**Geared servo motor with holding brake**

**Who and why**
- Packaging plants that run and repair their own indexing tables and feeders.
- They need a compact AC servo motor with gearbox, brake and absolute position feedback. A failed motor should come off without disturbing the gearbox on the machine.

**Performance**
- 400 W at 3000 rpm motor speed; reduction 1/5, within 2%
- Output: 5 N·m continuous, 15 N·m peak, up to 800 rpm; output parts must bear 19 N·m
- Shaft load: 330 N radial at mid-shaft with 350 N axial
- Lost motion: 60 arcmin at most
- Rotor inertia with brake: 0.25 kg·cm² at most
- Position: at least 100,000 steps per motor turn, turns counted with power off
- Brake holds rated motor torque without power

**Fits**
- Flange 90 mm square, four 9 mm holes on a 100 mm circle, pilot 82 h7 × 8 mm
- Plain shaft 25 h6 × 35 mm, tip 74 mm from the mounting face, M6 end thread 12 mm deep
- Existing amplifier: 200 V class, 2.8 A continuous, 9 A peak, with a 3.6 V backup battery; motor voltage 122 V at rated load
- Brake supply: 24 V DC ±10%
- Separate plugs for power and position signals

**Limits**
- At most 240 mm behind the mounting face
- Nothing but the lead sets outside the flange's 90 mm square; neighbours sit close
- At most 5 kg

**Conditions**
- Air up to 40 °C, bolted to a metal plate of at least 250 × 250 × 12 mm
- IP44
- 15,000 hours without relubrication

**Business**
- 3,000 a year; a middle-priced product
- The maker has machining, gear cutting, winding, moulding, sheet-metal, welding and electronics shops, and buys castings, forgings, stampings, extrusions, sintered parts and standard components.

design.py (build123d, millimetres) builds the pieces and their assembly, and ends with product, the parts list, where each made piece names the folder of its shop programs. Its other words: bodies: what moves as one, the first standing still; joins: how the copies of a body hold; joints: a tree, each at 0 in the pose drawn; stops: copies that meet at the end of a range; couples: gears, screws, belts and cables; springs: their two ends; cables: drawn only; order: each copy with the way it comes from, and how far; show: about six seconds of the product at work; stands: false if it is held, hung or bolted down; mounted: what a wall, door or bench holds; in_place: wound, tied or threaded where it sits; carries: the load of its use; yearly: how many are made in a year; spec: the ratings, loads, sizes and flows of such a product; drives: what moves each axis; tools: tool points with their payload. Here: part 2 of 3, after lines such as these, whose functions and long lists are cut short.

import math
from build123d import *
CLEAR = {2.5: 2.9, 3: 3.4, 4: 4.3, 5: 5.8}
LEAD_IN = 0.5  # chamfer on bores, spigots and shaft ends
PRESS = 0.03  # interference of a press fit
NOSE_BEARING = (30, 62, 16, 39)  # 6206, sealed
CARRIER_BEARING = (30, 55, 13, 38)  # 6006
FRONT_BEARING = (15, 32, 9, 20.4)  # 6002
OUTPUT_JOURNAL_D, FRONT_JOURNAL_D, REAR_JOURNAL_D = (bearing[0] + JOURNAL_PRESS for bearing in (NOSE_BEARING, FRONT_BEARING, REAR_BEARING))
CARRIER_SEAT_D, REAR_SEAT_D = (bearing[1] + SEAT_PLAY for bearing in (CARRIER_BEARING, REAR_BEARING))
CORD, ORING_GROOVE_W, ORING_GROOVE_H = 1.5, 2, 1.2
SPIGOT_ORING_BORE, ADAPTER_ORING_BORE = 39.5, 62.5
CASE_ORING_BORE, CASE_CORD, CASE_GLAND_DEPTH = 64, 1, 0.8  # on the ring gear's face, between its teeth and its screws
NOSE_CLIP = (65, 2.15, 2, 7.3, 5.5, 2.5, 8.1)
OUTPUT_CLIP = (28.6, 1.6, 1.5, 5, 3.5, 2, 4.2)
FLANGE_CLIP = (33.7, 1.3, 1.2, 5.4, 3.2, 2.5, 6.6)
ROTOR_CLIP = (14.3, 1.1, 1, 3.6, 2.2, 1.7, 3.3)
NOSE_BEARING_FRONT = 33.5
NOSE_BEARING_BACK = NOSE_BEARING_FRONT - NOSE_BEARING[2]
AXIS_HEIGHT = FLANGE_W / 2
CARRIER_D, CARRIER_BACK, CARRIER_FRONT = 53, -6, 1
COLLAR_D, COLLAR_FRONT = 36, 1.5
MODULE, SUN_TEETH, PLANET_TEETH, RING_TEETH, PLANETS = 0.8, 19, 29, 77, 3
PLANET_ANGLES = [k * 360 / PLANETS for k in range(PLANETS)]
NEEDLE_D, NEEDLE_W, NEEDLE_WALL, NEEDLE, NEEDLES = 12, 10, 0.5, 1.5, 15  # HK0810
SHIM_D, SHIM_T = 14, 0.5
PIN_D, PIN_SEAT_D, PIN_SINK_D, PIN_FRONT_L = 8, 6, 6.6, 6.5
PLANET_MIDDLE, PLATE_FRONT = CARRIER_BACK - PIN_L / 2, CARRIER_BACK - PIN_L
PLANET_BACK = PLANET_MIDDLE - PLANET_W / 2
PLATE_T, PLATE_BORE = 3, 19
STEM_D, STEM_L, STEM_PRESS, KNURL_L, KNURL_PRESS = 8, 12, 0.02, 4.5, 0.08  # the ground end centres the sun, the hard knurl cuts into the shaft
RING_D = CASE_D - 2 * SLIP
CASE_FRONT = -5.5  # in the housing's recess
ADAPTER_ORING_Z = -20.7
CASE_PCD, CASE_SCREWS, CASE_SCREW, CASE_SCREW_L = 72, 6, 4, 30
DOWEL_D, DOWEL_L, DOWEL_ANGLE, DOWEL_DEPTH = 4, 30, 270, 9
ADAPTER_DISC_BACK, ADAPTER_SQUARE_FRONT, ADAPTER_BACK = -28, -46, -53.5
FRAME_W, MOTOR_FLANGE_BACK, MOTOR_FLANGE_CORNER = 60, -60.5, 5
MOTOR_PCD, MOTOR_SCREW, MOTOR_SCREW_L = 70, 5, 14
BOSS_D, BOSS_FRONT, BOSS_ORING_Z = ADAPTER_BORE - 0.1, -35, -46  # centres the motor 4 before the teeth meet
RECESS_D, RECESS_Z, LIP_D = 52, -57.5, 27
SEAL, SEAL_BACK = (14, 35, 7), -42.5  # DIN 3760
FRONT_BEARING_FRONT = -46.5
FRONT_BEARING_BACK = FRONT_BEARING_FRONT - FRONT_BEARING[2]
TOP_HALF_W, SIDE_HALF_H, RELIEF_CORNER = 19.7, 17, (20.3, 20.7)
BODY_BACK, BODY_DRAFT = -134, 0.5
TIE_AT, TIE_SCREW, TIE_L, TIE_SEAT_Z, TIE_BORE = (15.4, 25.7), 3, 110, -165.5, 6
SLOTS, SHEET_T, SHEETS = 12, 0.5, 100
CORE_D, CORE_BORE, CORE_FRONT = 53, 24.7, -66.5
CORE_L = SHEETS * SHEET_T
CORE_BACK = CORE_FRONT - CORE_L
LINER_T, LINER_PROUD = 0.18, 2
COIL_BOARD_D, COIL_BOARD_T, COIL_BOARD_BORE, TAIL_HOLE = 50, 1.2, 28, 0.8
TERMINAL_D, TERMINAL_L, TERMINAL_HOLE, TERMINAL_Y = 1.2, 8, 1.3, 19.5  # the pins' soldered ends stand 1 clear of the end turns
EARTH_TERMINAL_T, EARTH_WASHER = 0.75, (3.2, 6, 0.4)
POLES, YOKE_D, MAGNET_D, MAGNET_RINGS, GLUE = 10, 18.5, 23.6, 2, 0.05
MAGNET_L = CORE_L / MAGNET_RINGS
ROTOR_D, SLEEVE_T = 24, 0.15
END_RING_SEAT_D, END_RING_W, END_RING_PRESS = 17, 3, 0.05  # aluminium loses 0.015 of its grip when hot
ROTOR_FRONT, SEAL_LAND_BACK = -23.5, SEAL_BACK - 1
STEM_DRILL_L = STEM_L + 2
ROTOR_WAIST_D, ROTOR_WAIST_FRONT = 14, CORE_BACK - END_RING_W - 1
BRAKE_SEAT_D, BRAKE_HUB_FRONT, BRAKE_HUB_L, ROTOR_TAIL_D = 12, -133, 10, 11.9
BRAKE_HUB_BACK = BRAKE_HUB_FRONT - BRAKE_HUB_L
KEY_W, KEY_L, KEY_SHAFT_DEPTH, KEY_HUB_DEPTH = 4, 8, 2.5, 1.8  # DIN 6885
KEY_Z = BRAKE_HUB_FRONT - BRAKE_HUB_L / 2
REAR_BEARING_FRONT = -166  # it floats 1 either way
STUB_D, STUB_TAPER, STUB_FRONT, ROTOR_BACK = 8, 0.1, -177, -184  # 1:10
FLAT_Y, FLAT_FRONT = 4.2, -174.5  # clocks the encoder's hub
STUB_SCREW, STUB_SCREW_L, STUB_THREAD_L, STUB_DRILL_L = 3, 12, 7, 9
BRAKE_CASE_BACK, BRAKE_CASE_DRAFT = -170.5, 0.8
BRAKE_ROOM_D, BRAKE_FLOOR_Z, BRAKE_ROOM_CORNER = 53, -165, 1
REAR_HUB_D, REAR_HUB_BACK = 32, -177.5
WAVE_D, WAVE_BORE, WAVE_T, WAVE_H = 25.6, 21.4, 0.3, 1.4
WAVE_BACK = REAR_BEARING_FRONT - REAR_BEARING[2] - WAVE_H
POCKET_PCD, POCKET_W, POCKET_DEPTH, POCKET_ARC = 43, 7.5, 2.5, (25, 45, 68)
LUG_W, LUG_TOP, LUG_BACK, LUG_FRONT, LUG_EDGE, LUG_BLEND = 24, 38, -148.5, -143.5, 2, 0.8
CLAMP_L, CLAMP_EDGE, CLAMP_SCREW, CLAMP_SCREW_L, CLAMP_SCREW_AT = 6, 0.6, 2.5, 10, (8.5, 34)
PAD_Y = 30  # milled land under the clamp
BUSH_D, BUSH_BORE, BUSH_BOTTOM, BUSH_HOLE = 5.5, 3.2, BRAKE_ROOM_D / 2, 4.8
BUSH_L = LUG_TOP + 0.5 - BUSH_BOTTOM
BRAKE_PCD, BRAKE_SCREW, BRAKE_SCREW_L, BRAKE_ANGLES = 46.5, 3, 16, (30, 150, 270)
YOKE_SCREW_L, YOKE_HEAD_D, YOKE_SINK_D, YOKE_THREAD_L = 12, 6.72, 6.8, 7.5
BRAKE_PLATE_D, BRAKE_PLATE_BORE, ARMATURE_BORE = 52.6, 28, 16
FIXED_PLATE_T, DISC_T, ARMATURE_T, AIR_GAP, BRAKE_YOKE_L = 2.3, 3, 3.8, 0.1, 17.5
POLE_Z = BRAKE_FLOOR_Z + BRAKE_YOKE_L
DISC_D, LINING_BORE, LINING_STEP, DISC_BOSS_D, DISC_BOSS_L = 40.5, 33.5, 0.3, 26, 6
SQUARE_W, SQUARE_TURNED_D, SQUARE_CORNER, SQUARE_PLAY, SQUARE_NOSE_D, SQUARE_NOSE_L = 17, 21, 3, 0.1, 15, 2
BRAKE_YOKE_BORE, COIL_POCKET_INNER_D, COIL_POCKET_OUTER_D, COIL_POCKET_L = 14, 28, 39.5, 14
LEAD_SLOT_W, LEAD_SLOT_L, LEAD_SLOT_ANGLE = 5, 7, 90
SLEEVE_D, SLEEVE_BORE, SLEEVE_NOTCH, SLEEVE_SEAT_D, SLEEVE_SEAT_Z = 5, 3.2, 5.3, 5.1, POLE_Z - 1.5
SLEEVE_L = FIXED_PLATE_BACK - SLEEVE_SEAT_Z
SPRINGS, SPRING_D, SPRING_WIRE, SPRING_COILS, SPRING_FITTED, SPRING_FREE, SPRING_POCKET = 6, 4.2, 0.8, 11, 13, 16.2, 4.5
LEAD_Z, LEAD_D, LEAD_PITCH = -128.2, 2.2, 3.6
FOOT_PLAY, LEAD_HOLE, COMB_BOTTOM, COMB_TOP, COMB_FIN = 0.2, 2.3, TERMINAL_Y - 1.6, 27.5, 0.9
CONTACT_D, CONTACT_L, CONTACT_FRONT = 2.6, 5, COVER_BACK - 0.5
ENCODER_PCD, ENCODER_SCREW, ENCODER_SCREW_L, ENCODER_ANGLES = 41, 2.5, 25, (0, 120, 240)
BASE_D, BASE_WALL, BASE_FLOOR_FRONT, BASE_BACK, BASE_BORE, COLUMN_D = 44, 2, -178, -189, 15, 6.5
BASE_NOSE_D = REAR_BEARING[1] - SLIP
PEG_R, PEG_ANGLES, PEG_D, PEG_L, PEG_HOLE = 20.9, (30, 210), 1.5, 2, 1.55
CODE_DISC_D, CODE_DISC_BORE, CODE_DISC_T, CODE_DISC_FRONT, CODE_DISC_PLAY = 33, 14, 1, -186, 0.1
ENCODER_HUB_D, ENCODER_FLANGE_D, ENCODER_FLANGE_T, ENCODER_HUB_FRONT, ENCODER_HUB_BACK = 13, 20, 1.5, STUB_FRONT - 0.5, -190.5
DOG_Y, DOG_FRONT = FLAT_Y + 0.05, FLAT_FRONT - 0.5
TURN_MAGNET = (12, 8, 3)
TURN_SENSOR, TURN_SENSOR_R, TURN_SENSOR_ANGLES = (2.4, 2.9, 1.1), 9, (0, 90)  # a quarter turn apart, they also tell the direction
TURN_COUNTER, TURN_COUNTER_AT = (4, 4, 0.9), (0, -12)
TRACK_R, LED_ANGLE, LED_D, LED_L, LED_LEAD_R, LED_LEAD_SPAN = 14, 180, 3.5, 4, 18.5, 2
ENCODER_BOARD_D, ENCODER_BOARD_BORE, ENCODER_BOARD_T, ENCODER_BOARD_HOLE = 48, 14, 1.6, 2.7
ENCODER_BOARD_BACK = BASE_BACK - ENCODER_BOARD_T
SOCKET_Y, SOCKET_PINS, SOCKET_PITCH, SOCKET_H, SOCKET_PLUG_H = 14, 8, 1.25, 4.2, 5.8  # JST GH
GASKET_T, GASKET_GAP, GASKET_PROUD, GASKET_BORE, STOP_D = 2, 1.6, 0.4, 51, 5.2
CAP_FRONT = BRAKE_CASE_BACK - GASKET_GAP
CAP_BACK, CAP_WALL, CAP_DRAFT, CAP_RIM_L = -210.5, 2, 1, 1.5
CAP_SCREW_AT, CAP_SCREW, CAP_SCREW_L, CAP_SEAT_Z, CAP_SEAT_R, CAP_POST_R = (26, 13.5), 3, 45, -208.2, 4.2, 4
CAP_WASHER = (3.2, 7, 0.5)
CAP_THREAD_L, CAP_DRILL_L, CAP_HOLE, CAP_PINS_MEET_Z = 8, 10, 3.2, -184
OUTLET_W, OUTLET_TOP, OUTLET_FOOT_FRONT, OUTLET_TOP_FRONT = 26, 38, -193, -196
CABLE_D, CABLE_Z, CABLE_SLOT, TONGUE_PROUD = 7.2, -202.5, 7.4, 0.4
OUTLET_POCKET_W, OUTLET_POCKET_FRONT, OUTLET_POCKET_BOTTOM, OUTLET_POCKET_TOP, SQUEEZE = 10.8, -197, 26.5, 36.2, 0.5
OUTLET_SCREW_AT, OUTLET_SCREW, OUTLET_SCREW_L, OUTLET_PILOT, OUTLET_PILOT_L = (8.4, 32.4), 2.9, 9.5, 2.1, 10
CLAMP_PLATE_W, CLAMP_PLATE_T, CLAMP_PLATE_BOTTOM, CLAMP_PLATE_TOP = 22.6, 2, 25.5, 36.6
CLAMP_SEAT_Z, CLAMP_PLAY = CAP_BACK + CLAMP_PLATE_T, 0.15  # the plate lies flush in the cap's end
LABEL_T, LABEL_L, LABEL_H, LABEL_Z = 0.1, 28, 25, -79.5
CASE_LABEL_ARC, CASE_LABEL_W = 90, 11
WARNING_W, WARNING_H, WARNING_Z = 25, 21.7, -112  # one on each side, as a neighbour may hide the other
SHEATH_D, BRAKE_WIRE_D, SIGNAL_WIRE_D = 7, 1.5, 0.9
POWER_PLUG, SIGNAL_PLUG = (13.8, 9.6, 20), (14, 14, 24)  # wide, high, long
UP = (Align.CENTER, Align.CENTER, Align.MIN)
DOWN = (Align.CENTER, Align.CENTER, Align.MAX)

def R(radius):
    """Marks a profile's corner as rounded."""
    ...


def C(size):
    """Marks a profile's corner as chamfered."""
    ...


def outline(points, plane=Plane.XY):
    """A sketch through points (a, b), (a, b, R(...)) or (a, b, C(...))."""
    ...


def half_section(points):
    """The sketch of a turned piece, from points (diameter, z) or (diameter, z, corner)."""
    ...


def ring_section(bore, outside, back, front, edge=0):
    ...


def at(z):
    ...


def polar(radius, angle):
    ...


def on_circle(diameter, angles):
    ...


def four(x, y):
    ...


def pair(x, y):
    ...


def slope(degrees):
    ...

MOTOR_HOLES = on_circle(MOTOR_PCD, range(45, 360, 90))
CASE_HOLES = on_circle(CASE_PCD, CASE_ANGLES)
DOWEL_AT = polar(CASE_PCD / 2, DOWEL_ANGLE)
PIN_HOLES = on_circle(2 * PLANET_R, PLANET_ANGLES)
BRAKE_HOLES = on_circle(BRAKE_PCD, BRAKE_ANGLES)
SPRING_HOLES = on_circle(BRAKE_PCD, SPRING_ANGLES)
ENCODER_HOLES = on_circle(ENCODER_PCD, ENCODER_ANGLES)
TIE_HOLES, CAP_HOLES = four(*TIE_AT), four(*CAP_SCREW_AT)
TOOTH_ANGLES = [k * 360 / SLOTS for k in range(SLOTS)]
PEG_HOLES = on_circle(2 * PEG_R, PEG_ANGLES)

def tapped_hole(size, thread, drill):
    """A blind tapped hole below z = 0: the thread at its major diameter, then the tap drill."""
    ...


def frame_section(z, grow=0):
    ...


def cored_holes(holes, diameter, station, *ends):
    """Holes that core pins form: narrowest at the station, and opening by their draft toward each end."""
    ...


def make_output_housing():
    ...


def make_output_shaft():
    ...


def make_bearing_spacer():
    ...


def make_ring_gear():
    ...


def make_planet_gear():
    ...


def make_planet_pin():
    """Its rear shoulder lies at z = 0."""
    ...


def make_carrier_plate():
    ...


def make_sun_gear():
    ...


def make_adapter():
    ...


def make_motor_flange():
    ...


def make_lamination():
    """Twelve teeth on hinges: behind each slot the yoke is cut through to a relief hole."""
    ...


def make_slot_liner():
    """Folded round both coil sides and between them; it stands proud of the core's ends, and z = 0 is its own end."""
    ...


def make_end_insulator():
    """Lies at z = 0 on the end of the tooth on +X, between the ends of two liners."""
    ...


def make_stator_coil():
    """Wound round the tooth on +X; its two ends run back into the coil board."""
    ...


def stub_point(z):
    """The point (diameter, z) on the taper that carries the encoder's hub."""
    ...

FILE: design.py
def make_rotor_shaft():
    journal, (groove, width) = FRONT_JOURNAL_D, ROTOR_CLIP[:2]
    ring_seat, hub_seat = END_RING_SEAT_D + END_RING_PRESS, BRAKE_SEAT_D + PRESS
    with BuildPart() as shaft:
        revolve(half_section([
            (0, ROTOR_BACK), (*stub_point(ROTOR_BACK), C(LEAD_IN)), stub_point(STUB_FRONT), (REAR_JOURNAL_D, STUB_FRONT, C(0.3)),
            (REAR_JOURNAL_D, REAR_BEARING_FRONT), (ROTOR_TAIL_D, REAR_BEARING_FRONT, C(0.3)), (ROTOR_TAIL_D, BRAKE_HUB_BACK - 1), (hub_seat, BRAKE_HUB_BACK), (hub_seat, BRAKE_HUB_FRONT),
            (ROTOR_WAIST_D, BRAKE_HUB_FRONT), (ROTOR_WAIST_D, ROTOR_WAIST_FRONT), (ring_seat, ROTOR_WAIST_FRONT, C(LEAD_IN)),
            (ring_seat, CORE_BACK), (YOKE_D, CORE_BACK), (YOKE_D, CORE_FRONT), (ring_seat, CORE_FRONT), (ring_seat, FRONT_BEARING_BACK, C(0.3)),
            (journal, FRONT_BEARING_BACK), (journal, FRONT_BEARING_FRONT), (groove, FRONT_BEARING_FRONT), (groove, FRONT_BEARING_FRONT + width),
            (journal, FRONT_BEARING_FRONT + width), (journal, SEAL_LAND_BACK - LEAD_IN), (SEAL[0], SEAL_LAND_BACK), (SEAL[0], ROTOR_FRONT, C(0.8)),
            (STEM_D, ROTOR_FRONT, C(LEAD_IN)), (STEM_D, ROTOR_FRONT - STEM_DRILL_L), (0, ROTOR_FRONT - STEM_DRILL_L)]), Axis.Z)
        with Locations(Location((0, 0, ROTOR_BACK), (180, 0, 0))):
            add(tapped_hole(STUB_SCREW, STUB_THREAD_L, STUB_DRILL_L), mode=Mode.SUBTRACT)
        with Locations((0, FLAT_Y, FLAT_FRONT)):
            Box(REAR_JOURNAL_D, REAR_JOURNAL_D, FLAT_FRONT - ROTOR_BACK, align=(Align.CENTER, Align.MIN, Align.MAX), mode=Mode.SUBTRACT)
        with BuildSketch(Plane.XZ.offset(KEY_SHAFT_DEPTH - BRAKE_SEAT_D / 2)), Locations((0, KEY_Z)):
            SlotOverall(KEY_L, KEY_W, rotation=90)
        extrude(amount=-KEY_W, mode=Mode.SUBTRACT)
    return shaft.part


def make_magnet():
    """A radially oriented ring; both get their poles together, in the finished rotor."""
    with BuildPart() as magnet:
        revolve(ring_section(YOKE_D + GLUE, MAGNET_D, 0, MAGNET_L, 0.3), Axis.Z)
    return magnet.part


def make_rotor_sleeve():
    with BuildPart() as sleeve:
        revolve(ring_section(ROTOR_D - 2 * SLEEVE_T, ROTOR_D, 0, CORE_L), Axis.Z)
    return sleeve.part


def make_end_ring():
    with BuildPart() as ring:
        revolve(half_section([(END_RING_SEAT_D, 0), (ROTOR_D, 0), (ROTOR_D, END_RING_W, C(0.3)), (END_RING_SEAT_D, END_RING_W, C(0.3))]), Axis.Z)
    return ring.part


# ---------------------------------------------------------------- Brake

def lug_outline(z, foot):
    """The section of the lug or its clamp, on the corners of half its foot."""
    half = [*foot, (LUG_W / 2 - 0.3, LUG_TOP, R(LUG_EDGE))]
    return outline(half + [(-x, *rest) for x, *rest in reversed(half)], at(z))


def brake_lug(front):
    """The lug that the lead clamp screws to, from its back to that station; it grows toward the front by its draft."""
    toe, root = LUG_W / 2 + 2 * LUG_BLEND, PAD_Y - 0.3
    section = lug_outline(LUG_FRONT, [(toe, PAD_Y - 2), (toe, root), (LUG_W / 2, root, R(LUG_BLEND))])
    with BuildPart(mode=Mode.PRIVATE) as lug:
        extrude(section, LUG_FRONT - LUG_BACK, dir=(0, 0, -1), taper=1.5)
        extrude(section, front - LUG_FRONT, dir=(0, 0, 1), taper=-1.5)
    return lug.part


def rear_pockets(stock=0):
    """Cored pockets between the screws in the brake case's rear wall, with 8 degrees of draft."""
    with BuildPart(mode=Mode.PRIVATE) as pockets:
        for start in BRAKE_ANGLES:
            way = Edge.make_three_point_arc(*on_circle(POCKET_PCD, [start + a for a in POCKET_ARC]))
            for depth in (-stock, POCKET_DEPTH):
                with BuildSketch(at(BRAKE_CASE_BACK + depth)):
                    SlotArc(way, POCKET_W - 2 * depth * slope(8))
            loft(ruled=True)
        fillet(pockets.edges().group_by(Axis.Z)[-1], 0.8)
    return pockets.part


def make_brake_case():
    with BuildPart() as case:
        extrude(frame_section(BODY_BACK), BODY_BACK - BRAKE_CASE_BACK, dir=(0, 0, -1), taper=BRAKE_CASE_DRAFT)
        add(brake_lug(BODY_BACK))
        with Locations((0, PAD_Y, LUG_FRONT)):  # land for the clamp
            Box(2 * LUG_W, LUG_W, LUG_W, align=(Align.CENTER, Align.MIN, Align.MIN), mode=Mode.SUBTRACT)
        add(rear_pockets(), mode=Mode.SUBTRACT)
        revolve(half_section([(0, BRAKE_CASE_BACK), (REAR_HUB_D, BRAKE_CASE_BACK), (REAR_HUB_D, REAR_HUB_BACK, C(LEAD_IN)), (0, REAR_HUB_BACK)]), Axis.Z)
        revolve(half_section([
            (0, BODY_BACK), (BRAKE_ROOM_D + 2 * LEAD_IN, BODY_BACK), (BRAKE_ROOM_D, BODY_BACK - LEAD_IN), (BRAKE_ROOM_D, BRAKE_FLOOR_Z, C(BRAKE_ROOM_CORNER)),
            (REAR_SEAT_D, BRAKE_FLOOR_Z), (REAR_SEAT_D, REAR_HUB_BACK + 0.3), (REAR_SEAT_D + 0.6, REAR_HUB_BACK), (0, REAR_HUB_BACK)]), Axis.Z, mode=Mode.SUBTRACT)
        with Locations(*[Location((x, y, BRAKE_CASE_BACK), (180, 0, 0)) for x, y in TIE_HOLES]):
            CounterBoreHole(CLEAR[TIE_SCREW] / 2, TIE_BORE / 2, TIE_SEAT_Z - BRAKE_CASE_BACK)
        with Locations(*[Location((x, y, BRAKE_CASE_BACK), (180, 0, 0)) for x, y in CAP_HOLES]):
            add(tapped_hole(CAP_SCREW, CAP_THREAD_L, CAP_DRILL_L), mode=Mode.SUBTRACT)
        with Locations(*[Location((x, y, BRAKE_CASE_BACK), (180, 0, 0)) for x, y in BRAKE_HOLES]):
            CounterSinkHole(CLEAR[BRAKE_SCREW] / 2, YOKE_SINK_D / 2, BRAKE_FLOOR_Z - BRAKE_CASE_BACK, 90)
        for size, holes, z in ((ENCODER_SCREW, ENCODER_HOLES, BRAKE_FLOOR_Z), (CLAMP_SCREW, pair(*CLAMP_SCREW_AT), LUG_FRONT)):
            with Locations(at(z)), Locations(*holes):
                Cylinder(size / 2, BRAKE_FLOOR_Z - BRAKE_CASE_BACK, align=DOWN, mode=Mode.SUBTRACT)
        with Locations(Location((0, 0, LUG_FRONT), (-90, 0, 0))):
            Cylinder(BUSH_HOLE / 2, FRAME_W, align=UP, mode=Mode.SUBTRACT)
    return case.part


def make_brake_lead_clamp():
    with BuildPart() as clamp:
        extrude(lug_outline(0, [(LUG_W / 2, PAD_Y + 0.2)]), CLAMP_L, dir=(0, 0, 1), taper=1)
        fillet(clamp.edges().group_by(Axis.Z)[-1].sort_by(Axis.Y)[1:], CLAMP_EDGE)
        with Locations(Rot(-90, 0, 0)):
            Cylinder(BUSH_HOLE / 2, FRAME_W, align=UP, mode=Mode.SUBTRACT)
        with Locations(*pair(*CLAMP_SCREW_AT)):
            Hole(CLEAR[CLAMP_SCREW] / 2)
        with BuildSketch(), Locations(*pair(CLAMP_SCREW_AT[0] - 3.8, CLAMP_SCREW_AT[1])):  # cored
            SlotOverall(5, 1.8, rotation=90)
        extrude(amount=CLAMP_L - 2, taper=1, mode=Mode.SUBTRACT)
    return clamp.part


def make_brake_lead_bush():
    with BuildPart() as bush:
        revolve(ring_section(BUSH_BORE, BUSH_D, 0, BUSH_L), Axis.Z)
    return bush.part


def make_brake_yoke():
    """Its poles face the motor, and its back lies on the case's floor."""
    outside, thread = BRAKE_ROOM_D - 0.1, tapped_hole(BRAKE_SCREW, YOKE_THREAD_L, BRAKE_YOKE_L)
    with BuildPart() as yoke:
        revolve(half_section([
            (BRAKE_YOKE_BORE, BRAKE_FLOOR_Z, C(0.3)), (outside, BRAKE_FLOOR_Z, C(BRAKE_ROOM_CORNER + 0.2)), (outside, POLE_Z), (BRAKE_YOKE_BORE, POLE_Z, C(0.3))]), Axis.Z)
        revolve(ring_section(COIL_POCKET_INNER_D, COIL_POCKET_OUTER_D, POLE_Z - COIL_POCKET_L, POLE_Z), Axis.Z, mode=Mode.SUBTRACT)
        with Locations(at(POLE_Z)):
            with Locations(*SPRING_HOLES):
                Hole(SPRING_POCKET / 2, SPRING_FITTED - AIR_GAP)
            with Locations(*BRAKE_HOLES):
                Hole(SLEEVE_SEAT_D / 2, POLE_Z - SLEEVE_SEAT_Z)
            with PolarLocations(BRAKE_PCD / 2, 1, LEAD_SLOT_ANGLE):  # the coil's leads leave through this slot
                Box(BRAKE_ROOM_D - COIL_POCKET_OUTER_D, LEAD_SLOT_W, LEAD_SLOT_L, align=DOWN, mode=Mode.SUBTRACT)
        with Locations(*[Location((x, y, z), (turn, 0, 0)) for x, y in BRAKE_HOLES for z, turn in ((SLEEVE_SEAT_Z, 0), (BRAKE_FLOOR_Z, 180))]):
            add(thread, mode=Mode.SUBTRACT)
    return yoke.part


def make_brake_coil():
    with BuildPart() as coil:
        revolve(ring_section(COIL_POCKET_INNER_D + 0.2, COIL_POCKET_OUTER_D - 0.2, 0, COIL_POCKET_L - 0.5, 0.4), Axis.Z)
    return coil.part


def armature_notches():
    """Three slide on the spacers, which take the torque; the coil's leads pass the fourth."""
    return sorted([*BRAKE_ANGLES, LEAD_SLOT_ANGLE])


def make_brake_armature():
    with BuildPart() as armature:
        with BuildSketch():
            Circle(BRAKE_PLATE_D / 2)
            Circle(ARMATURE_BORE / 2, mode=Mode.SUBTRACT)
            for angle in armature_notches():
                with Locations(polar(BRAKE_PCD / 2 + SLEEVE_NOTCH / 2, angle)):
                    SlotCenterToCenter(SLEEVE_NOTCH, SLEEVE_NOTCH, rotation=angle, mode=Mode.SUBTRACT)
        extrude(amount=ARMATURE_T)
    return armature.part


def make_brake_plate():
    with BuildPart() as plate:
        with BuildSketch():
            Circle(BRAKE_PLATE_D / 2)
            Circle(BRAKE_PLATE_BORE / 2, mode=Mode.SUBTRACT)
            with Locations(*BRAKE_HOLES):
                Circle(CLEAR[BRAKE_SCREW] / 2, mode=Mode.SUBTRACT)
        extrude(amount=FIXED_PLATE_T)
    return plate.part


def disc_bore():
    """The disc's square hole, which opens by its draft from the middle toward both ends."""
    wide = SQUARE_W + 2 * SQUARE_PLAY
    with BuildPart(mode=Mode.PRIVATE) as bore:
        with BuildSketch(at(DISC_BOSS_L / 2)):
            RectangleRounded(wide, wide, SQUARE_CORNER, rotation=45)
        extrude(amount=DISC_BOSS_L / 2, both=True, taper=-0.5)
    return bore.part


def make_friction_disc(stock=0):
    """With that much stock on each lining. Its boss reaches through the fixed plate."""
    web = DISC_T - LINING_STEP
    with BuildPart() as disc:
        revolve(half_section([
            (0, LINING_STEP), (LINING_BORE - 1, LINING_STEP), (LINING_BORE, -stock), (DISC_D, -stock), (DISC_D, DISC_T + stock), (LINING_BORE, DISC_T + stock),
            (LINING_BORE - 1, web), (DISC_BOSS_D + 0.4, web, R(0.5)), (DISC_BOSS_D, DISC_BOSS_L), (0, DISC_BOSS_L)]), Axis.Z)
        add(disc_bore(), mode=Mode.SUBTRACT)
    return disc.part


def make_brake_hub():
    """Square bar with its corners turned off; the keyway lies on +X."""
    with BuildPart() as hub:
        revolve(half_section([  # the cone starts below the flats, and leads the hub into the disc
            (BRAKE_SEAT_D, 0), (SQUARE_NOSE_D, 0), (SQUARE_TURNED_D, SQUARE_NOSE_L), (SQUARE_TURNED_D, BRAKE_HUB_L), (BRAKE_SEAT_D, BRAKE_HUB_L, C(0.3))]), Axis.Z)
        with BuildSketch():
            Rectangle(SQUARE_W, SQUARE_W, rotation=45)
            Rectangle(BRAKE_SEAT_D / 2 + KEY_HUB_DEPTH, KEY_W, align=(Align.MIN, Align.CENTER), mode=Mode.SUBTRACT)
        extrude(amount=BRAKE_HUB_L, mode=Mode.INTERSECT)
    return hub.part


def make_brake_spacer():
    with BuildPart() as spacer:
        revolve(ring_section(SLEEVE_BORE, SLEEVE_D, 0, SLEEVE_L), Axis.Z)
    return spacer.part


def make_brake_spring():
    with BuildPart() as spring:
        revolve(ring_section(SPRING_D - 2 * SPRING_WIRE, SPRING_D, 0, SPRING_FITTED), Axis.Z)
    return spring.part


# ---------------------------------------------------------------- Encoder

def make_encoder_base(stock=0):
    """Its nose, with that much stock round it, centres it in the rear bearing's seat and backs the wave washer; two pegs locate the board."""
    floor_back, lean, nose = BASE_FLOOR_FRONT - BASE_WALL, 2 * slope(1), BASE_NOSE_D + 2 * stock
    wall = floor_back - BASE_BACK
    with BuildPart() as base:
        revolve(half_section([
            (WAVE_BORE - 0.2, WAVE_BACK), (WAVE_BORE - 0.4, BASE_FLOOR_FRONT), (BASE_BORE, BASE_FLOOR_FRONT), (BASE_BORE, floor_back),
            (BASE_D - 2 * BASE_WALL - lean * wall, floor_back, R(0.5)), (BASE_D - 2 * BASE_WALL, BASE_BACK), (BASE_D - lean * (wall + BASE_WALL), BASE_BACK),
            (BASE_D, BASE_FLOOR_FRONT), (nose, BASE_FLOOR_FRONT), (nose, WAVE_BACK, C(0.3 + stock))]), Axis.Z)
        with BuildSketch(at(BASE_BACK)), Locations(*PEG_HOLES):
            Circle(PEG_D / 2)
        extrude(amount=-PEG_L)
        chamfer(base.edges().group_by(Axis.Z)[0], 0.3)
        for end in (BRAKE_CASE_BACK, BASE_BACK):
            with BuildSketch(at(BASE_FLOOR_FRONT)), Locations(*ENCODER_HOLES):
                Circle(COLUMN_D / 2)
            extrude(amount=end - BASE_FLOOR_FRONT, taper=0.7)
        with BuildSketch(at(floor_back)), Locations(polar(TRACK_R, LED_ANGLE)):  # holder for the LED, open toward its leads
            Circle(LED_D / 2 + 1.4)
            Circle(LED_D / 2 + GLUE, mode=Mode.SUBTRACT)
            Rectangle(LED_D, LED_LEAD_SPAN + 0.8, align=(Align.MIN, Align.CENTER), rotation=LED_ANGLE, mode=Mode.SUBTRACT)
        extrude(amount=-3)
        add(cored_holes(ENCODER_HOLES, ENCODER_BOARD_HOLE, BASE_FLOOR_FRONT, BRAKE_CASE_BACK, BASE_BACK), mode=Mode.SUBTRACT)
    return base.part


def make_encoder_hub():
    """Its screw draws it on to the shaft's taper, and its dog lies on the shaft's flat."""
    flange_front, seat_back = CODE_DISC_FRONT + ENCODER_FLANGE_T, ENCODER_HUB_BACK + TURN_MAGNET[2]
    floor, seat, spigot = ROTOR_BACK - 1.5, CODE_DISC_BORE - CODE_DISC_PLAY, TURN_MAGNET[1] - GLUE
    with BuildPart() as hub:
        revolve(half_section([
            stub_point(DOG_FRONT), (ENCODER_HUB_D, DOG_FRONT, C(0.3)), (ENCODER_HUB_D, flange_front), (ENCODER_FLANGE_D, flange_front),
            (ENCODER_FLANGE_D, CODE_DISC_FRONT), (seat, CODE_DISC_FRONT), (seat, seat_back, C(0.3)), (spigot, seat_back), (spigot, ENCODER_HUB_BACK, C(0.3)),
            (CLEAR[STUB_SCREW], ENCODER_HUB_BACK), (CLEAR[STUB_SCREW], floor), stub_point(floor)]), Axis.Z)
        with Locations((0, DOG_Y, ENCODER_HUB_FRONT)):
            Box(ENCODER_FLANGE_D, ENCODER_FLANGE_D, DOG_FRONT - ENCODER_HUB_FRONT, align=(Align.CENTER, Align.MAX, Align.MIN), mode=Mode.SUBTRACT)
    return hub.part


def make_code_disc():
    with BuildPart() as disc:
        revolve(ring_section(CODE_DISC_BORE, CODE_DISC_D, -CODE_DISC_T, 0), Axis.Z)
    return disc.part


def make_turn_magnet():
    with BuildPart() as magnet:
        revolve(ring_section(TURN_MAGNET[1], TURN_MAGNET[0], 0, TURN_MAGNET[2]), Axis.Z)
    return magnet.part


def led_holes():
    return [(-LED_LEAD_R, side * LED_LEAD_SPAN / 2) for side in (-1, 1)]


def make_encoder_led():
    """Stands on the base's floor and shines back; its formed leads pass the disc's rim into the board."""
    foot, lead = BASE_FLOOR_FRONT - BASE_WALL, 0.5
    with BuildPart() as led:
        with Locations((*polar(TRACK_R, LED_ANGLE), foot)):
            Cylinder(LED_D / 2, LED_L, align=DOWN)
        fillet(led.edges().sort_by(Axis.Z)[0], LED_D / 2 - 0.2)
        for x, y in led_holes():
            with Locations((x - lead / 2, y, foot - 0.3)):
                Box(LED_LEAD_R - TRACK_R, lead, lead, align=(Align.MIN, Align.CENTER, Align.MAX))
            with Locations((x, y, foot - 0.3)):
                Box(lead, lead, foot - ENCODER_BOARD_BACK + 0.5, align=DOWN)
    return led.part


def make_encoder_board():
    """Its top side, at +Z, faces the cap; seen from there, X runs the other way."""
    with BuildPart() as board:
        with BuildSketch():
            Circle(ENCODER_BOARD_D / 2)
            Circle(ENCODER_BOARD_BORE / 2, mode=Mode.SUBTRACT)
            with Locations(*[(-x, y) for x, y in ENCODER_HOLES]):
                Circle(ENCODER_BOARD_HOLE / 2, mode=Mode.SUBTRACT)
            with Locations(*[(-x, y) for x, y in led_holes()]):
                Circle(TAIL_HOLE / 2, mode=Mode.SUBTRACT)
            with Locations(*[(-x, y) for x, y in PEG_HOLES]):
                Circle(PEG_HOLE / 2, mode=Mode.SUBTRACT)
        extrude(amount=ENCODER_BOARD_T)
    return board.part


def make_receiver_chip():
    with BuildPart() as chip:
        Box(5, 5, 0.9, align=UP)
    return chip.part


def make_turn_sensor():
    with BuildPart() as sensor:
        Box(*TURN_SENSOR, align=UP)
    return sensor.part


def make_turn_counter():
    with BuildPart() as chip:
        Box(*TURN_COUNTER, align=UP)
    return chip.part


def make_board_socket():
    wide = (SOCKET_PINS - 1) * SOCKET_PITCH
    with BuildPart() as socket:
        Box(wide + 4.5, 4.25, SOCKET_H, align=DOWN)
        with Locations((0, 0, -1)):
            Box(wide + 2.5, 2.9, SOCKET_H, align=DOWN, mode=Mode.SUBTRACT)
        with Locations((0, -1.5, -1)):
            Box(3, 1.5, SOCKET_H, align=DOWN, mode=Mode.SUBTRACT)  # keyway
    return socket.part


def make_board_plug():
    wide = (SOCKET_PINS - 1) * SOCKET_PITCH
    with BuildPart() as plug:
        with Locations((0, 0, -1)):
            Box(wide + 2.5 + PRESS, 2.9 + PRESS, SOCKET_PLUG_H - 1, align=DOWN)
        with Locations((0, -1.5, -1.5)):
            Box(2.8, 1.2, SOCKET_PLUG_H - 1.5, align=DOWN)  # key and latch
    return plug.part


def make_cap_gasket():
    """Drawn at its free thickness; the cap's four stops limit the squeeze to 20%."""
    with BuildPart() as gasket:
        extrude(frame_section(0, GASKET_PROUD), GASKET_T / 2, both=True)
        Hole(GASKET_BORE / 2)
        with Locations(*CAP_HOLES):
            Hole(STOP_D / 2)
    return gasket.part


def corner_blocks(radius):
    """Sketch of the cap's four corners, from that far inside each screw outward."""
    with BuildSketch(mode=Mode.PRIVATE) as blocks:
        with Locations(*four(CAP_SCREW_AT[0] - radius + 10, CAP_SCREW_AT[1] - radius + 10)):
            RectangleRounded(20, 20, radius)
    return blocks.sketch


def cap_room():
    """The inside of the cap."""
    half, top, side = FRAME_W / 2 - CAP_WALL, TOP_HALF_W - CAP_WALL, CAP_SCREW_AT[1] - CAP_POST_R
    post, waist = CAP_SCREW_AT[0] - CAP_POST_R, RELIEF_CORNER[1] - CAP_WALL
    quarter = [(half, side, R(1.5)), (post, side, R(CAP_POST_R)), (post, waist - 1.3, R(1.5)), (top + 0.6, waist + 0.6, R(4)), (top, half, R(1.5))]
    upper = quarter + [(-x, y, r) for x, y, r in reversed(quarter)]
    with BuildPart(mode=Mode.PRIVATE) as room:
        extrude(outline(upper + [(-x, -y, r) for x, y, r in upper], at(CAP_FRONT)), CAP_FRONT - CAP_BACK - CAP_WALL, dir=(0, 0, -1), taper=CAP_DRAFT)
        with Locations((0, CLAMP_PLATE_BOTTOM - CAP_WALL, CLAMP_SEAT_Z + CAP_WALL)):  # the wall steps in under the clamp's seat
            Box(OUTLET_W, OUTLET_W, 2 * CAP_WALL, align=(Align.CENTER, Align.MIN, Align.MAX), mode=Mode.SUBTRACT)
        extrude(at(CAP_SEAT_Z + CAP_WALL) * corner_blocks(CAP_SEAT_R + CAP_WALL), 2 * CAP_WALL, dir=(0, 0, -1), mode=Mode.SUBTRACT)  # and under the screws' seats
    return room.part


def clamp_plate(play=0):
    """The cable clamp's plate, that much larger all round."""
    with BuildPart(mode=Mode.PRIVATE) as plate:
        with BuildSketch(at(CLAMP_SEAT_Z)), Locations((0, (CLAMP_PLATE_BOTTOM + CLAMP_PLATE_TOP) / 2)):
            RectangleRounded(CLAMP_PLATE_W + 2 * play, CLAMP_PLATE_TOP - CLAMP_PLATE_BOTTOM + 2 * play, 2 + play)
        extrude(amount=-CLAMP_PLATE_T)
    return plate.part


def outlet_pocket():
    """The grommet's pocket in the cable outlet, open to the rear and into the cap."""
    with BuildPart(mode=Mode.PRIVATE) as pocket:
        with BuildSketch(at(OUTLET_POCKET_FRONT)), Locations((0, (OUTLET_POCKET_BOTTOM + OUTLET_POCKET_TOP) / 2)):
            RectangleRounded(OUTLET_POCKET_W, OUTLET_POCKET_TOP - OUTLET_POCKET_BOTTOM, 0.6)
        extrude(amount=CAP_BACK - OUTLET_POCKET_FRONT, taper=-0.5)
    return pocket.part


def cap_outside():
    """The cap and its cable outlet as one solid block."""
    half, foot = OUTLET_W / 2, FRAME_W / 2 - CAP_WALL + 0.3
    with BuildPart(mode=Mode.PRIVATE) as outside:
        extrude(outline([(-half - 0.2, foot), (half + 0.2, foot), (half - 0.2, OUTLET_TOP, R(0.8)), (0.2 - half, OUTLET_TOP, R(0.8))], at(CAP_BACK)), OUTLET_FOOT_FRONT + 1 - CAP_BACK, dir=(0, 0, 1))
        side = [(foot, CAP_BACK), (OUTLET_TOP, CAP_BACK), (OUTLET_TOP, OUTLET_TOP_FRONT, R(0.8)), (foot, OUTLET_FOOT_FRONT + 0.5)]
        extrude(outline(side, Plane.YZ), OUTLET_W, both=True, mode=Mode.INTERSECT)
        extrude(frame_section(CAP_FRONT), CAP_FRONT - CAP_BACK, dir=(0, 0, -1), taper=CAP_DRAFT)
        extrude(frame_section(CAP_FRONT, GASKET_PROUD), CAP_RIM_L, dir=(0, 0, -1), taper=5 * CAP_DRAFT)  # the rim that bears on the gasket
    return outside.part


def make_encoder_cap():
    with BuildPart() as cap:
        add(cap_outside())
        add(cap_room(), mode=Mode.SUBTRACT)
        extrude(at(CAP_SEAT_Z) * corner_blocks(CAP_SEAT_R), CAP_SEAT_Z - CAP_BACK, dir=(0, 0, -1), mode=Mode.SUBTRACT)
        with Locations(at(CAP_FRONT)), Locations(*CAP_HOLES):
            Cylinder(STOP_D / 2, GASKET_GAP, align=UP)
        add(cored_holes(CAP_HOLES, CAP_HOLE, CAP_PINS_MEET_Z, BRAKE_CASE_BACK, CAP_BACK), mode=Mode.SUBTRACT)
        add([outlet_pocket(), clamp_plate(CLAMP_PLAY)], mode=Mode.SUBTRACT)
        with BuildSketch(Plane.XZ.offset(-OUTLET_TOP)), Locations((0, CABLE_Z - CABLE_SLOT)):
            SlotCenterToCenter(2 * CABLE_SLOT, CABLE_SLOT, rotation=90)
        extrude(amount=OUTLET_TOP - OUTLET_POCKET_TOP + 0.5, mode=Mode.SUBTRACT)
        add(cored_holes(pair(*OUTLET_SCREW_AT), OUTLET_PILOT, CLAMP_SEAT_Z + OUTLET_PILOT_L, CLAMP_SEAT_Z), mode=Mode.SUBTRACT)
    return cap.part


def make_cable_grommet():
    """About the cable, with z = 0 at the pocket's floor; its section is squeezed 20%, and it bulges into the cap."""
    with BuildPart() as grommet:
        with BuildSketch(at(-SQUEEZE)):
            with Locations((0, CABLE_Z - (CLAMP_SEAT_Z + OUTLET_POCKET_FRONT) / 2)):
                RectangleRounded(OUTLET_POCKET_W + 2 * SQUEEZE, OUTLET_POCKET_FRONT - CLAMP_SEAT_Z + 2 * SQUEEZE, 0.8)
            Circle(CABLE_D / 2, mode=Mode.SUBTRACT)
        extrude(amount=OUTLET_POCKET_TOP - OUTLET_POCKET_BOTTOM + 2 * SQUEEZE)
    return grommet.part


def make_cable_clamp():
    with BuildPart() as clamp:
        add(clamp_plate())
        for reach in (CABLE_Z - 1.5 - CLAMP_SEAT_Z, -CLAMP_PLATE_T):  # a tongue closes the slot behind the cable
            with BuildSketch(at(CLAMP_SEAT_Z)), Locations((0, OUTLET_TOP + TONGUE_PROUD)):
                Rectangle(CABLE_SLOT - 2 * CLAMP_PLAY, OUTLET_TOP + TONGUE_PROUD - OUTLET_POCKET_TOP, align=(Align.CENTER, Align.MAX))
            extrude(amount=reach, taper=0.5)
        with Locations(Location((0, OUTLET_POCKET_TOP, CABLE_Z), (-90, 0, 0))):
            Cylinder(CABLE_SLOT / 2, CABLE_SLOT, align=UP, mode=Mode.SUBTRACT)
        with Locations(at(CLAMP_SEAT_Z)), Locations(*pair(*OUTLET_SCREW_AT)):
            Hole(OUTLET_SCREW / 2 + 0.15)
    return clamp.part


# ---------------------------------------------------------------- Standard parts

def ball_track(bearing, play=0):
    """The ring that a bearing's balls sweep."""
    bore, outside, width, _ = bearing
    with BuildPart(mode=Mode.PRIVATE) as track, Locations(at(width / 2)):
        Torus((bore + outside) / 4, 0.15 * (outside - bore) + play)
    return track.part


def make_inner_ring(bearing):
    bore, _, width, shoulder = bearing
    with BuildPart() as ring:
        revolve(ring_section(bore, shoulder, 0, width, 0.3), Axis.Z)
        add(ball_track(bearing, 0.02), mode=Mode.SUBTRACT)
    return ring.part


def make_outer_ring(bearing, recess=0.3):
    """With its balls, cage and shields as one"""
    bore, outside, width, shoulder = bearing
    lip = outside + bore - shoulder
    with BuildPart() as ring:
        revolve(half_section([
            (shoulder + 0.1, recess), (lip, recess), (lip, 0), (outside, 0, C(0.3)), (outside, width, C(0.3)), (lip, width), (lip, width - recess), (shoulder + 0.1, width - recess)]), Axis.Z)
        add(ball_track(bearing))
    return ring.part


def make_bearing_seal():
    bore, outside, _, shoulder = NOSE_BEARING
    inner, outer = shoulder + 0.1, outside + bore - shoulder
    with BuildPart() as seal:
        revolve(half_section([(inner, 0), (outer, 0), (outer, 0.9), (outer - 2, 0.9), (outer - 2.6, 0.7), (inner + 3, 0.7), (inner + 2.4, 0.3), (inner, 0.3)]), Axis.Z)
    return seal.part

def make_bore_circlip(clip):
    groove, _, thickness, lug, back, hole, gap = clip
    outer = groove / 2
    reach, across = outer - lug + hole, gap / 2 + hole
    turn = math.asin(across / reach)
    with BuildPart() as ring:
        with BuildSketch() as flat:
            Circle(outer + back)
            with Locations((0, -0.2 * back)):
                Circle(outer - 0.8 * back, mode=Mode.SUBTRACT)  # off centre: the ring thins towards its lugs
            with Locations(Rot(0, 0, math.degrees(turn))), Locations((-gap / 4, -outer)):
                Rectangle(2 * hole + gap / 2, 2 * lug)
            mirror(about=Plane.YZ)
            Circle(outer, mode=Mode.INTERSECT)
            Rectangle(gap, 2 * outer, align=(Align.CENTER, Align.MAX), mode=Mode.SUBTRACT)
            fillet(flat.vertices(), 0.2 * back)
            with Locations(*pair(across, -reach * math.cos(turn))):
                Circle(hole / 2, mode=Mode.SUBTRACT)
        extrude(amount=thickness)
    return ring.part


def make_shaft_circlip(clip):
    groove, _, thickness, lug, back, hole, gap = clip
    inner, across = groove / 2, gap / 2 + hole
    with BuildPart() as ring:
        with BuildSketch() as flat:
            with Locations((0, 0.2 * back)):
                Circle(inner + 0.8 * back)  # off centre: the ring thins towards its lugs
            with Locations(*pair(across, -0.6 * inner)):
                Rectangle(2 * hole, inner + lug, align=(Align.CENTER, Align.MAX))
            Circle(inner + lug, mode=Mode.INTERSECT)
            Circle(inner, mode=Mode.SUBTRACT)
            Rectangle(gap, inner + 2 * lug, align=(Align.CENTER, Align.MAX), mode=Mode.SUBTRACT)
            fillet(flat.vertices(), 0.15 * back)
            with Locations(*pair(across, -math.sqrt((inner + lug - hole) ** 2 - across**2))):
                Circle(hole / 2, mode=Mode.SUBTRACT)
        extrude(amount=thickness)
    return ring.part


def make_lip_seal():
    bore, outside, width = SEAL
    case = [(outside - 0.8, 0), (outside, 0.7), (outside, width - 0.7), (outside - 0.8, width), (outside - 3, width), (outside - 3, 2)]
    lip = [(4.2, 2), (3.5, 3), (4.2, 3.9), (5.6, 4.6), (4.2, 5.3), (5, 6.2), (3.2, 6.6), (0, 5), (2.8, 2), (3, 0)]
    with BuildPart() as seal:
        revolve(half_section(case + [(bore + d, z) for d, z in lip]), Axis.Z)
    return seal.part


def make_o_ring(bore, cord=CORD):
    with BuildPart() as ring:
        Torus((bore + cord) / 2, cord / 2)
    return ring.part


def make_wave_washer():
    wave, turns = (WAVE_H - WAVE_T) / 2, range(0, 360, 10)
    rims = [Edge.make_spline([(*polar(d / 2, a), wave + wave * math.cos(math.radians(3 * a))) for a in turns], periodic=True) for d in (WAVE_BORE, WAVE_D)]
    with BuildPart() as washer:
        extrude(Face.make_surface_from_curves(*rims), WAVE_T, dir=(0, 0, 1))
    return washer.part


def make_needle_cup():
    with BuildPart() as cup:
        Cylinder(NEEDLE_D / 2, NEEDLE_W)
        fillet(cup.edges().filter_by(GeomType.CIRCLE), 0.8 * NEEDLE_WALL)  # drawn and rolled over
        Cylinder(NEEDLE_D / 2 - NEEDLE_WALL, NEEDLE_W - 2 * NEEDLE_WALL, mode=Mode.SUBTRACT)
        Cylinder(PIN_D / 2 + 0.2 * NEEDLE, NEEDLE_W, mode=Mode.SUBTRACT)  # the lips keep the cage in
    return cup.part


def make_needles():
    middle, room = (PIN_D + NEEDLE) / 2, NEEDLE_W - 2 * NEEDLE_WALL
    with BuildPart() as needles:
        Cylinder(middle + 0.25 * NEEDLE, room - 0.2)  # the cage
        Cylinder(middle - 0.2 * NEEDLE, room, mode=Mode.SUBTRACT)
        with PolarLocations(middle, NEEDLES):
            Cylinder(NEEDLE / 2 - 0.01, room - 0.4 * NEEDLE - 0.6)
    return needles.part


def make_washer(bore, outside, thickness):
    with BuildPart() as washer:
        revolve(ring_section(bore, outside, 0, thickness), Axis.Z)
    return washer.part


def make_toothed_washer():
    """DIN 6797 A, pressed flat"""
    bore, outside, thickness = EARTH_WASHER
    with BuildPart() as washer:
        with BuildSketch():
            Circle(outside / 2)
            Circle(bore / 2, mode=Mode.SUBTRACT)
            with PolarLocations(outside / 2, 6):
                Rectangle(outside / 5, outside / 5, mode=Mode.SUBTRACT)
        extrude(amount=thickness)
    return washer.part


def make_dowel(diameter, length):
    with BuildPart() as pin:
        revolve(half_section([(0, 0), (diameter, 0, R(0.4)), (diameter, length - 0.2 * diameter), (0.9 * diameter, length), (0, length)]), Axis.Z)
    return pin.part


def make_spring_pin(diameter, length, edge):
    """ISO 8752, below z = 0"""
    wall, slit = 0.2 * diameter, 0.12 * diameter
    with BuildPart() as pin:
        Cylinder(diameter / 2, length, align=DOWN)
        chamfer(pin.edges().filter_by(GeomType.CIRCLE), edge, wall / 2)
        Cylinder(diameter / 2 - wall, length, align=DOWN, mode=Mode.SUBTRACT)
        with Locations((0, -diameter / 2)):
            Box(slit, diameter, length, align=DOWN, mode=Mode.SUBTRACT)
    return pin.part


def make_key():
    with BuildPart() as key:
        with BuildSketch():
            SlotOverall(KEY_L, KEY_W)
        extrude(amount=KEY_W)
        chamfer(key.faces().sort_by(Axis.Z)[0].edges() + key.faces().sort_by(Axis.Z)[-1].edges(), 0.2)
    return key.part


def make_cap_screw(size, length):
    """ISO 4762"""
    head, socket = {3: (5.5, 2.5), 4: (7, 3), 5: (8.5, 4)}[size]
    with BuildPart() as screw:
        revolve(half_section([(0, -length), (size, -length, C(0.12 * size)), (size, 0), (head, 0), (head, size, C(0.1 * size)), (0, size)]), Axis.Z)
        with BuildSketch(at(size)):
            RegularPolygon(socket / 2, 6, major_radius=False)
        extrude(amount=-0.55 * size, mode=Mode.SUBTRACT)
    return screw.part


def make_button_screw(length):
    """ISO 7380, M3"""
    with BuildPart() as screw:
        revolve(half_section([(0, -length), (3, -length, C(0.36)), (3, 0), (5.7, 0), (5.7, 1.65, R(1.4)), (0, 1.65)]), Axis.Z)
        with BuildSketch(at(1.65)):
            RegularPolygon(1, 6, major_radius=False)
        extrude(amount=-1, mode=Mode.SUBTRACT)
    return screw.part


def make_sunk_screw(length):
    """ISO 10642, M3"""
    with BuildPart() as screw:
        revolve(half_section([(0, -length), (3, -length, C(0.3)), (3, (3 - YOKE_HEAD_D) / 2), (YOKE_HEAD_D, 0), (0, 0)]), Axis.Z)
        with BuildSketch():
            RegularPolygon(1, 6, major_radius=False)
        extrude(amount=-1.3, mode=Mode.SUBTRACT)
    return screw.part


def make_pan_screw(size, length, point=0):
    """ISO 7045, or with a point ISO 7049"""
    head, high = {2.5: (5, 2.1), 2.9: (5.6, 2.4), 3: (5.6, 2.4)}[size]
    tip = [(0.2 * size, -length), (size, point - length)] if point else [(size, -length, C(0.12 * size))]
    with BuildPart() as screw:
        revolve(half_section([(0, -length), *tip, (size, 0), (head, 0), (head, high, R(0.55 * high)), (0, high)]), Axis.Z)
        with BuildSketch(at(high)):
            Rectangle(size, 0.22 * size)
            Rectangle(0.22 * size, size)
        extrude(amount=-0.6 * high, mode=Mode.SUBTRACT)
    return screw.part


def make_earth_terminal():
    with BuildPart() as terminal:
        with BuildSketch():
            Circle(2.85)
            Rectangle(4.8, 2.8, align=(Align.MIN, Align.CENTER))
            Circle(1.6, mode=Mode.SUBTRACT)
        extrude(amount=EARTH_TERMINAL_T)
        with BuildSketch(Plane.YZ.offset(4.2)), Locations((0, 1.65)):
            Circle(1.65)
            Circle(0.9, mode=Mode.SUBTRACT)
        extrude(amount=4.8)
    return terminal.part


def make_lead_contact():
    """A slit flag socket about its pin, with its mouth at z = 0; the lead is crimped in the barrel on +Y."""
    high, barrel = COMB_TOP - TERMINAL_Y, Location((0, COMB_TOP - TERMINAL_Y, LEAD_Z - CONTACT_FRONT), (-90, 0, 0))
    with BuildPart() as contact:
        Cylinder(TERMINAL_D / 2 + 0.25, CONTACT_L, align=DOWN)
        Box(0.6, high, CONTACT_L, align=(Align.CENTER, Align.MIN, Align.MAX))
        with Locations(barrel):
            Cylinder(CONTACT_D / 2, high - TERMINAL_D, align=DOWN)
            Cylinder(LEAD_D / 2, high / 2, align=DOWN, mode=Mode.SUBTRACT)
        Hole((TERMINAL_D - PRESS) / 2, CONTACT_L)
        Box(0.3, CONTACT_D, CONTACT_L, align=(Align.CENTER, Align.MAX, Align.MAX), mode=Mode.SUBTRACT)
    return contact.part


def make_plug(size, columns, rows):
    """A keyed crimp housing of 4.2 pitch that lies on z = 0; its leads enter at x = 0."""
    wide, high, long = size
    with BuildPart() as plug:
        Box(long / 2, wide, high, align=(Align.MIN, Align.CENTER, Align.MIN))
        with BuildSketch(Plane.YZ.offset(long / 2)), Locations((0, high / 2)), GridLocations(4.2, 4.2, columns, rows):
            RectangleRounded(3.6, 3.6, 0.5)
            Rectangle(2, 2, mode=Mode.SUBTRACT)
        extrude(amount=long / 2)
        extrude(outline([(3, high), (6, high), (6, high + 1.5), (long - 4, high + 1.5), (long - 4, high + 0.5), (long - 1, high + 2.7), (3, high + 2.7)], Plane.XZ), 2, both=True)  # latch
    return plug.part


def make_cable_tie():
    """Drawn round the power sheath and the brake leads, about Z."""
    bundle = SHEATH_D + BRAKE_WIRE_D + 0.4
    with BuildPart() as tie:
        revolve(ring_section(bundle, bundle + 1.6, -1.25, 1.25), Axis.Z)
        with Locations((bundle / 2 + 0.2, 0, 0)):
            Box(3.6, 4.6, 4.4, align=(Align.MIN, Align.CENTER, Align.CENTER))
    return tie.part


def make_rating_label():
    with BuildPart() as label:
        with BuildSketch():
            RectangleRounded(LABEL_L, LABEL_H, 1)
        extrude(amount=LABEL_T)
    return label.part


def make_warning_label():
    """A triangle with its point up"""
    half, high = WARNING_W / 2, WARNING_H / 2
    with BuildPart() as label:
        extrude(outline([(-half, -high, R(1.5)), (half, -high, R(1.5)), (0, high, R(1.5))]), LABEL_T, dir=(0, 0, 1))
    return label.part


def make_reducer_label():
    with BuildPart() as label:
        revolve(ring_section(RING_D, RING_D + 2 * LABEL_T, 0, CASE_LABEL_W), Axis.Z, CASE_LABEL_ARC)
    return label.part


# ---------------------------------------------------------------- Places

def place(z=0, xy=(0, 0), turn=0, back=False):
    """A place on or beside the main axis; back turns the piece's +Z toward the encoder."""
    axis = Location(Plane((0, 0, AXIS_HEIGHT), x_dir=(0, 1, 0), z_dir=(1, 0, 0)))
    return axis * Pos(*xy, z) * Rot(0, 0, turn) * Rot(180 * back, 0, 0)


def upright(z, y):
    """A place over the main axis, with the piece's +Z up."""
    return place(z, (0, y)) * Rot(-90, 0, 0)


def point(z, x=0, y=0):
    return [z, x, AXIS_HEIGHT + y]


def way(points, first, last):
    """The points of a cable's way, each with its direction; those at the ends are given."""
    spots = [Vector(*p) for p in points]
    heads = [Vector(*first), *((b - a).normalized() + (c - b).normalized() for a, b, c in zip(spots, spots[1:], spots[2:])), Vector(*last)]
    return [(p, head.normalized()) for p, head in zip(spots, heads)]


def lead(diameter, finish, *ways):
    return {"d": diameter, "finish": finish, "through": [["frame", list(p), list(head)] for stretch in ways for p, head in stretch]}


def beside(stretch, radius, *angles):
    """The same way, shifted by the radius. Angles count from the outside of its arch toward +X; the last holds for the rest."""
    shifted = []
    for k, (p, head) in enumerate(stretch):
        out = ARCH_SIDE.cross(head).normalized()
        above, across = polar(radius, angles[min(k, len(angles) - 1)])
        shifted.append((p + out * above + head.cross(out) * across, head))
    return shifted


RISING, ARCH_SIDE = (0, 0, 1), Vector(0.8, -0.6, 0)
POWER_PLUG_AT, SIGNAL_PLUG_AT, PLUG_TURN = (-77, 52, 0), (-96, 69, 0), 225
PLUG_WAY = (*polar(1, PLUG_TURN), 0)
SHEATH_WAY = way([(-126, 5, 101), (-120.5, 20, 103.5), (-114.5, 35, 102), (-106, 49, 97), (-95.5, 62, 88), (-84, 70, 79), (-74.5, 75, 69), (-67.5, 78, 58),
                  (-62.5, 78, 46), (-59, 73, 29), (-62, 66, 12), (*POWER_PLUG_AT[:2], POWER_PLUG[1] / 2)], (0.3, 0.9, 0.35), PLUG_WAY)
ENCODER_WAY = way([point(CABLE_Z, 0, 26), point(CABLE_Z, 0, OUTLET_TOP), (-195.5, 4.5, 101.5), (-183.5, 11.5, 111), (-169, 22, 115), (-150, 37, 114), (-130.5, 54, 107.5),
                   (-111, 71, 97), (-93, 87, 79), (-80, 94, 60), (-75, 93, 42), (-79, 86, 19), (*SIGNAL_PLUG_AT[:2], SIGNAL_PLUG[1] / 2)], RISING, PLUG_WAY)
TIE_AT_POINT, TIE_HEADING = beside(SHEATH_WAY, BRAKE_WIRE_D / 2, 50)[5]
TIE_PLACE = Location(Plane(TIE_AT_POINT, x_dir=ARCH_SIDE.cross(TIE_HEADING), z_dir=TIE_HEADING))

if __name__ == "__main__":
    planet, needle_cup, needles, washer = make_planet_gear(), make_needle_cup(), make_needles(), make_washer(PIN_D + 0.06, SHIM_D, SHIM_T)
    planet_pin, sheet, liner, coil = make_planet_pin(), make_lamination(), make_slot_liner(), make_stator_coil()
    insulator, magnet, end_ring, bearing_seal = make_end_insulator(), make_magnet(), make_end_ring(), make_bearing_seal()
    terminal_pin, contact, cap_washer, yoke_screw = make_dowel(TERMINAL_D, TERMINAL_L), make_lead_contact(), make_washer(*CAP_WASHER), make_sunk_screw(YOKE_SCREW_L)
    brake_spacer, brake_spring, spigot_o_ring = make_brake_spacer(), make_brake_spring(), make_o_ring(SPIGOT_ORING_BORE)
    case_screw, motor_screw = make_cap_screw(CASE_SCREW, CASE_SCREW_L), make_cap_screw(MOTOR_SCREW, MOTOR_SCREW_L)
    tie_screw, brake_screw = make_cap_screw(TIE_SCREW, TIE_L), make_button_screw(BRAKE_SCREW_L)
    clamp_screw, encoder_screw = make_pan_screw(CLAMP_SCREW, CLAMP_SCREW_L), make_pan_screw(ENCODER_SCREW, ENCODER_SCREW_L)
    cap_screw, outlet_screw = make_pan_screw(CAP_SCREW, CAP_SCREW_L), make_pan_screw(OUTLET_SCREW, OUTLET_SCREW_L, point=2.3)
    turn_sensor, warning_label = make_turn_sensor(), make_warning_label()
    label_side, warning_side = [FRAME_W / 2 - (z - BODY_BACK) * slope(BODY_DRAFT) for z in (LABEL_Z, WARNING_Z)]
    assembly = Compound(children=[
        place() * make_output_housing(),  # Output housing-1
        place() * make_output_shaft(),  # Output shaft-1
        place(NOSE_BEARING_BACK) * make_inner_ring(NOSE_BEARING),  # Nose bearing inner-1
        place(NOSE_BEARING_BACK) * make_outer_ring(NOSE_BEARING, recess=1),  # Nose bearing outer-1
        place(NOSE_BEARING_FRONT - 1) * bearing_seal,  # Nose bearing seal-1
        place(NOSE_BEARING_BACK + 1, back=True) * bearing_seal,  # Nose bearing seal-2
        place(NOSE_BEARING_FRONT, turn=102) * make_bore_circlip(NOSE_CLIP),  # Nose circlip-1
        place(NOSE_BEARING_FRONT, turn=88) * make_shaft_circlip(OUTPUT_CLIP),  # Output circlip-1
        place(NOSE_BEARING_BACK, back=True) * make_bearing_spacer(),  # Bearing spacer-1
        place(COLLAR_FRONT) * make_inner_ring(CARRIER_BEARING),  # Carrier bearing inner-1
        place(COLLAR_FRONT) * make_outer_ring(CARRIER_BEARING),  # Carrier bearing outer-1
        *[place(PLATE_FRONT, xy) * planet_pin for xy in PIN_HOLES],  # Planet pin
        *[place(PLANET_BACK, xy, a * (1 + SUN_TEETH / PLANET_TEETH)) * planet for xy, a in zip(PIN_HOLES, PLANET_ANGLES)],  # Planet gear
        *[place(PLANET_MIDDLE, xy) * needle_cup for xy in PIN_HOLES],  # Needle cup
        *[place(PLANET_MIDDLE, xy) * needles for xy in PIN_HOLES],  # Needle cage
        *[place(z, xy) * washer for z in (CARRIER_BACK - SHIM_T, PLATE_FRONT) for xy in PIN_HOLES],  # Thrust washer
        place(PLATE_FRONT - PLATE_T) * make_carrier_plate(),  # Carrier plate-1
        place() * make_ring_gear(),  # Ring gear-1
        place(CASE_FRONT + CASE_GLAND_DEPTH / 2) * make_o_ring(CASE_ORING_BORE, CASE_CORD),  # Case O-ring-1
        place(ADAPTER_DISC_BACK + DOWEL_L, DOWEL_AT) * make_spring_pin(DOWEL_D, DOWEL_L, 0.75),  # Case dowel-1
        place() * make_adapter(),  # Adapter-1
        place(ADAPTER_ORING_Z) * make_o_ring(ADAPTER_ORING_BORE),  # Adapter O-ring-1
        *[place(ADAPTER_DISC_BACK, xy, back=True) * case_screw for xy in CASE_HOLES],  # Case screw
        *[place(MOTOR_FLANGE_BACK, xy, back=True) * motor_screw for xy in MOTOR_HOLES],  # Motor screw
        place() * make_motor_flange(),  # Motor flange-1
        place(BOSS_ORING_Z) * spigot_o_ring,  # Flange O-ring-1
        place(RECESS_Z - ORING_GROOVE_H / 2) * spigot_o_ring,  # Flange O-ring-2
        place(SEAL_BACK) * make_lip_seal(),  # Input seal-1
        place(FRONT_BEARING_BACK) * make_inner_ring(FRONT_BEARING),  # Front bearing inner-1
        place(FRONT_BEARING_BACK) * make_outer_ring(FRONT_BEARING),  # Front bearing outer-1
        place(FRONT_BEARING_FRONT) * make_bore_circlip(FLANGE_CLIP),  # Flange circlip-1
        place(FRONT_BEARING_FRONT, turn=180) * make_shaft_circlip(ROTOR_CLIP),  # Rotor circlip-1
        place() * make_rotor_shaft(),  # Rotor shaft-1
        place() * make_sun_gear(),  # Sun gear-1
        *[place(CORE_BACK + k * MAGNET_L) * magnet for k in range(MAGNET_RINGS)],  # Magnet
        place(CORE_BACK) * make_rotor_sleeve(),  # Rotor sleeve-1
        place(CORE_FRONT + END_RING_W, back=True) * end_ring,  # End ring-1
        place(CORE_BACK - END_RING_W) * end_ring,  # End ring-2
        *[place(CORE_BACK + k * SHEET_T) * sheet for k in range(SHEETS)],  # Lamination
        *[place(CORE_BACK - LINER_PROUD, turn=a) * liner for a in TOOTH_ANGLES],  # Slot liner
        *[place(z, turn=a, back=back) * insulator for z, back in ((CORE_FRONT, False), (CORE_BACK, True)) for a in TOOTH_ANGLES],  # End insulator
        *[place(turn=a) * coil for a in TOOTH_ANGLES],  # Stator coil
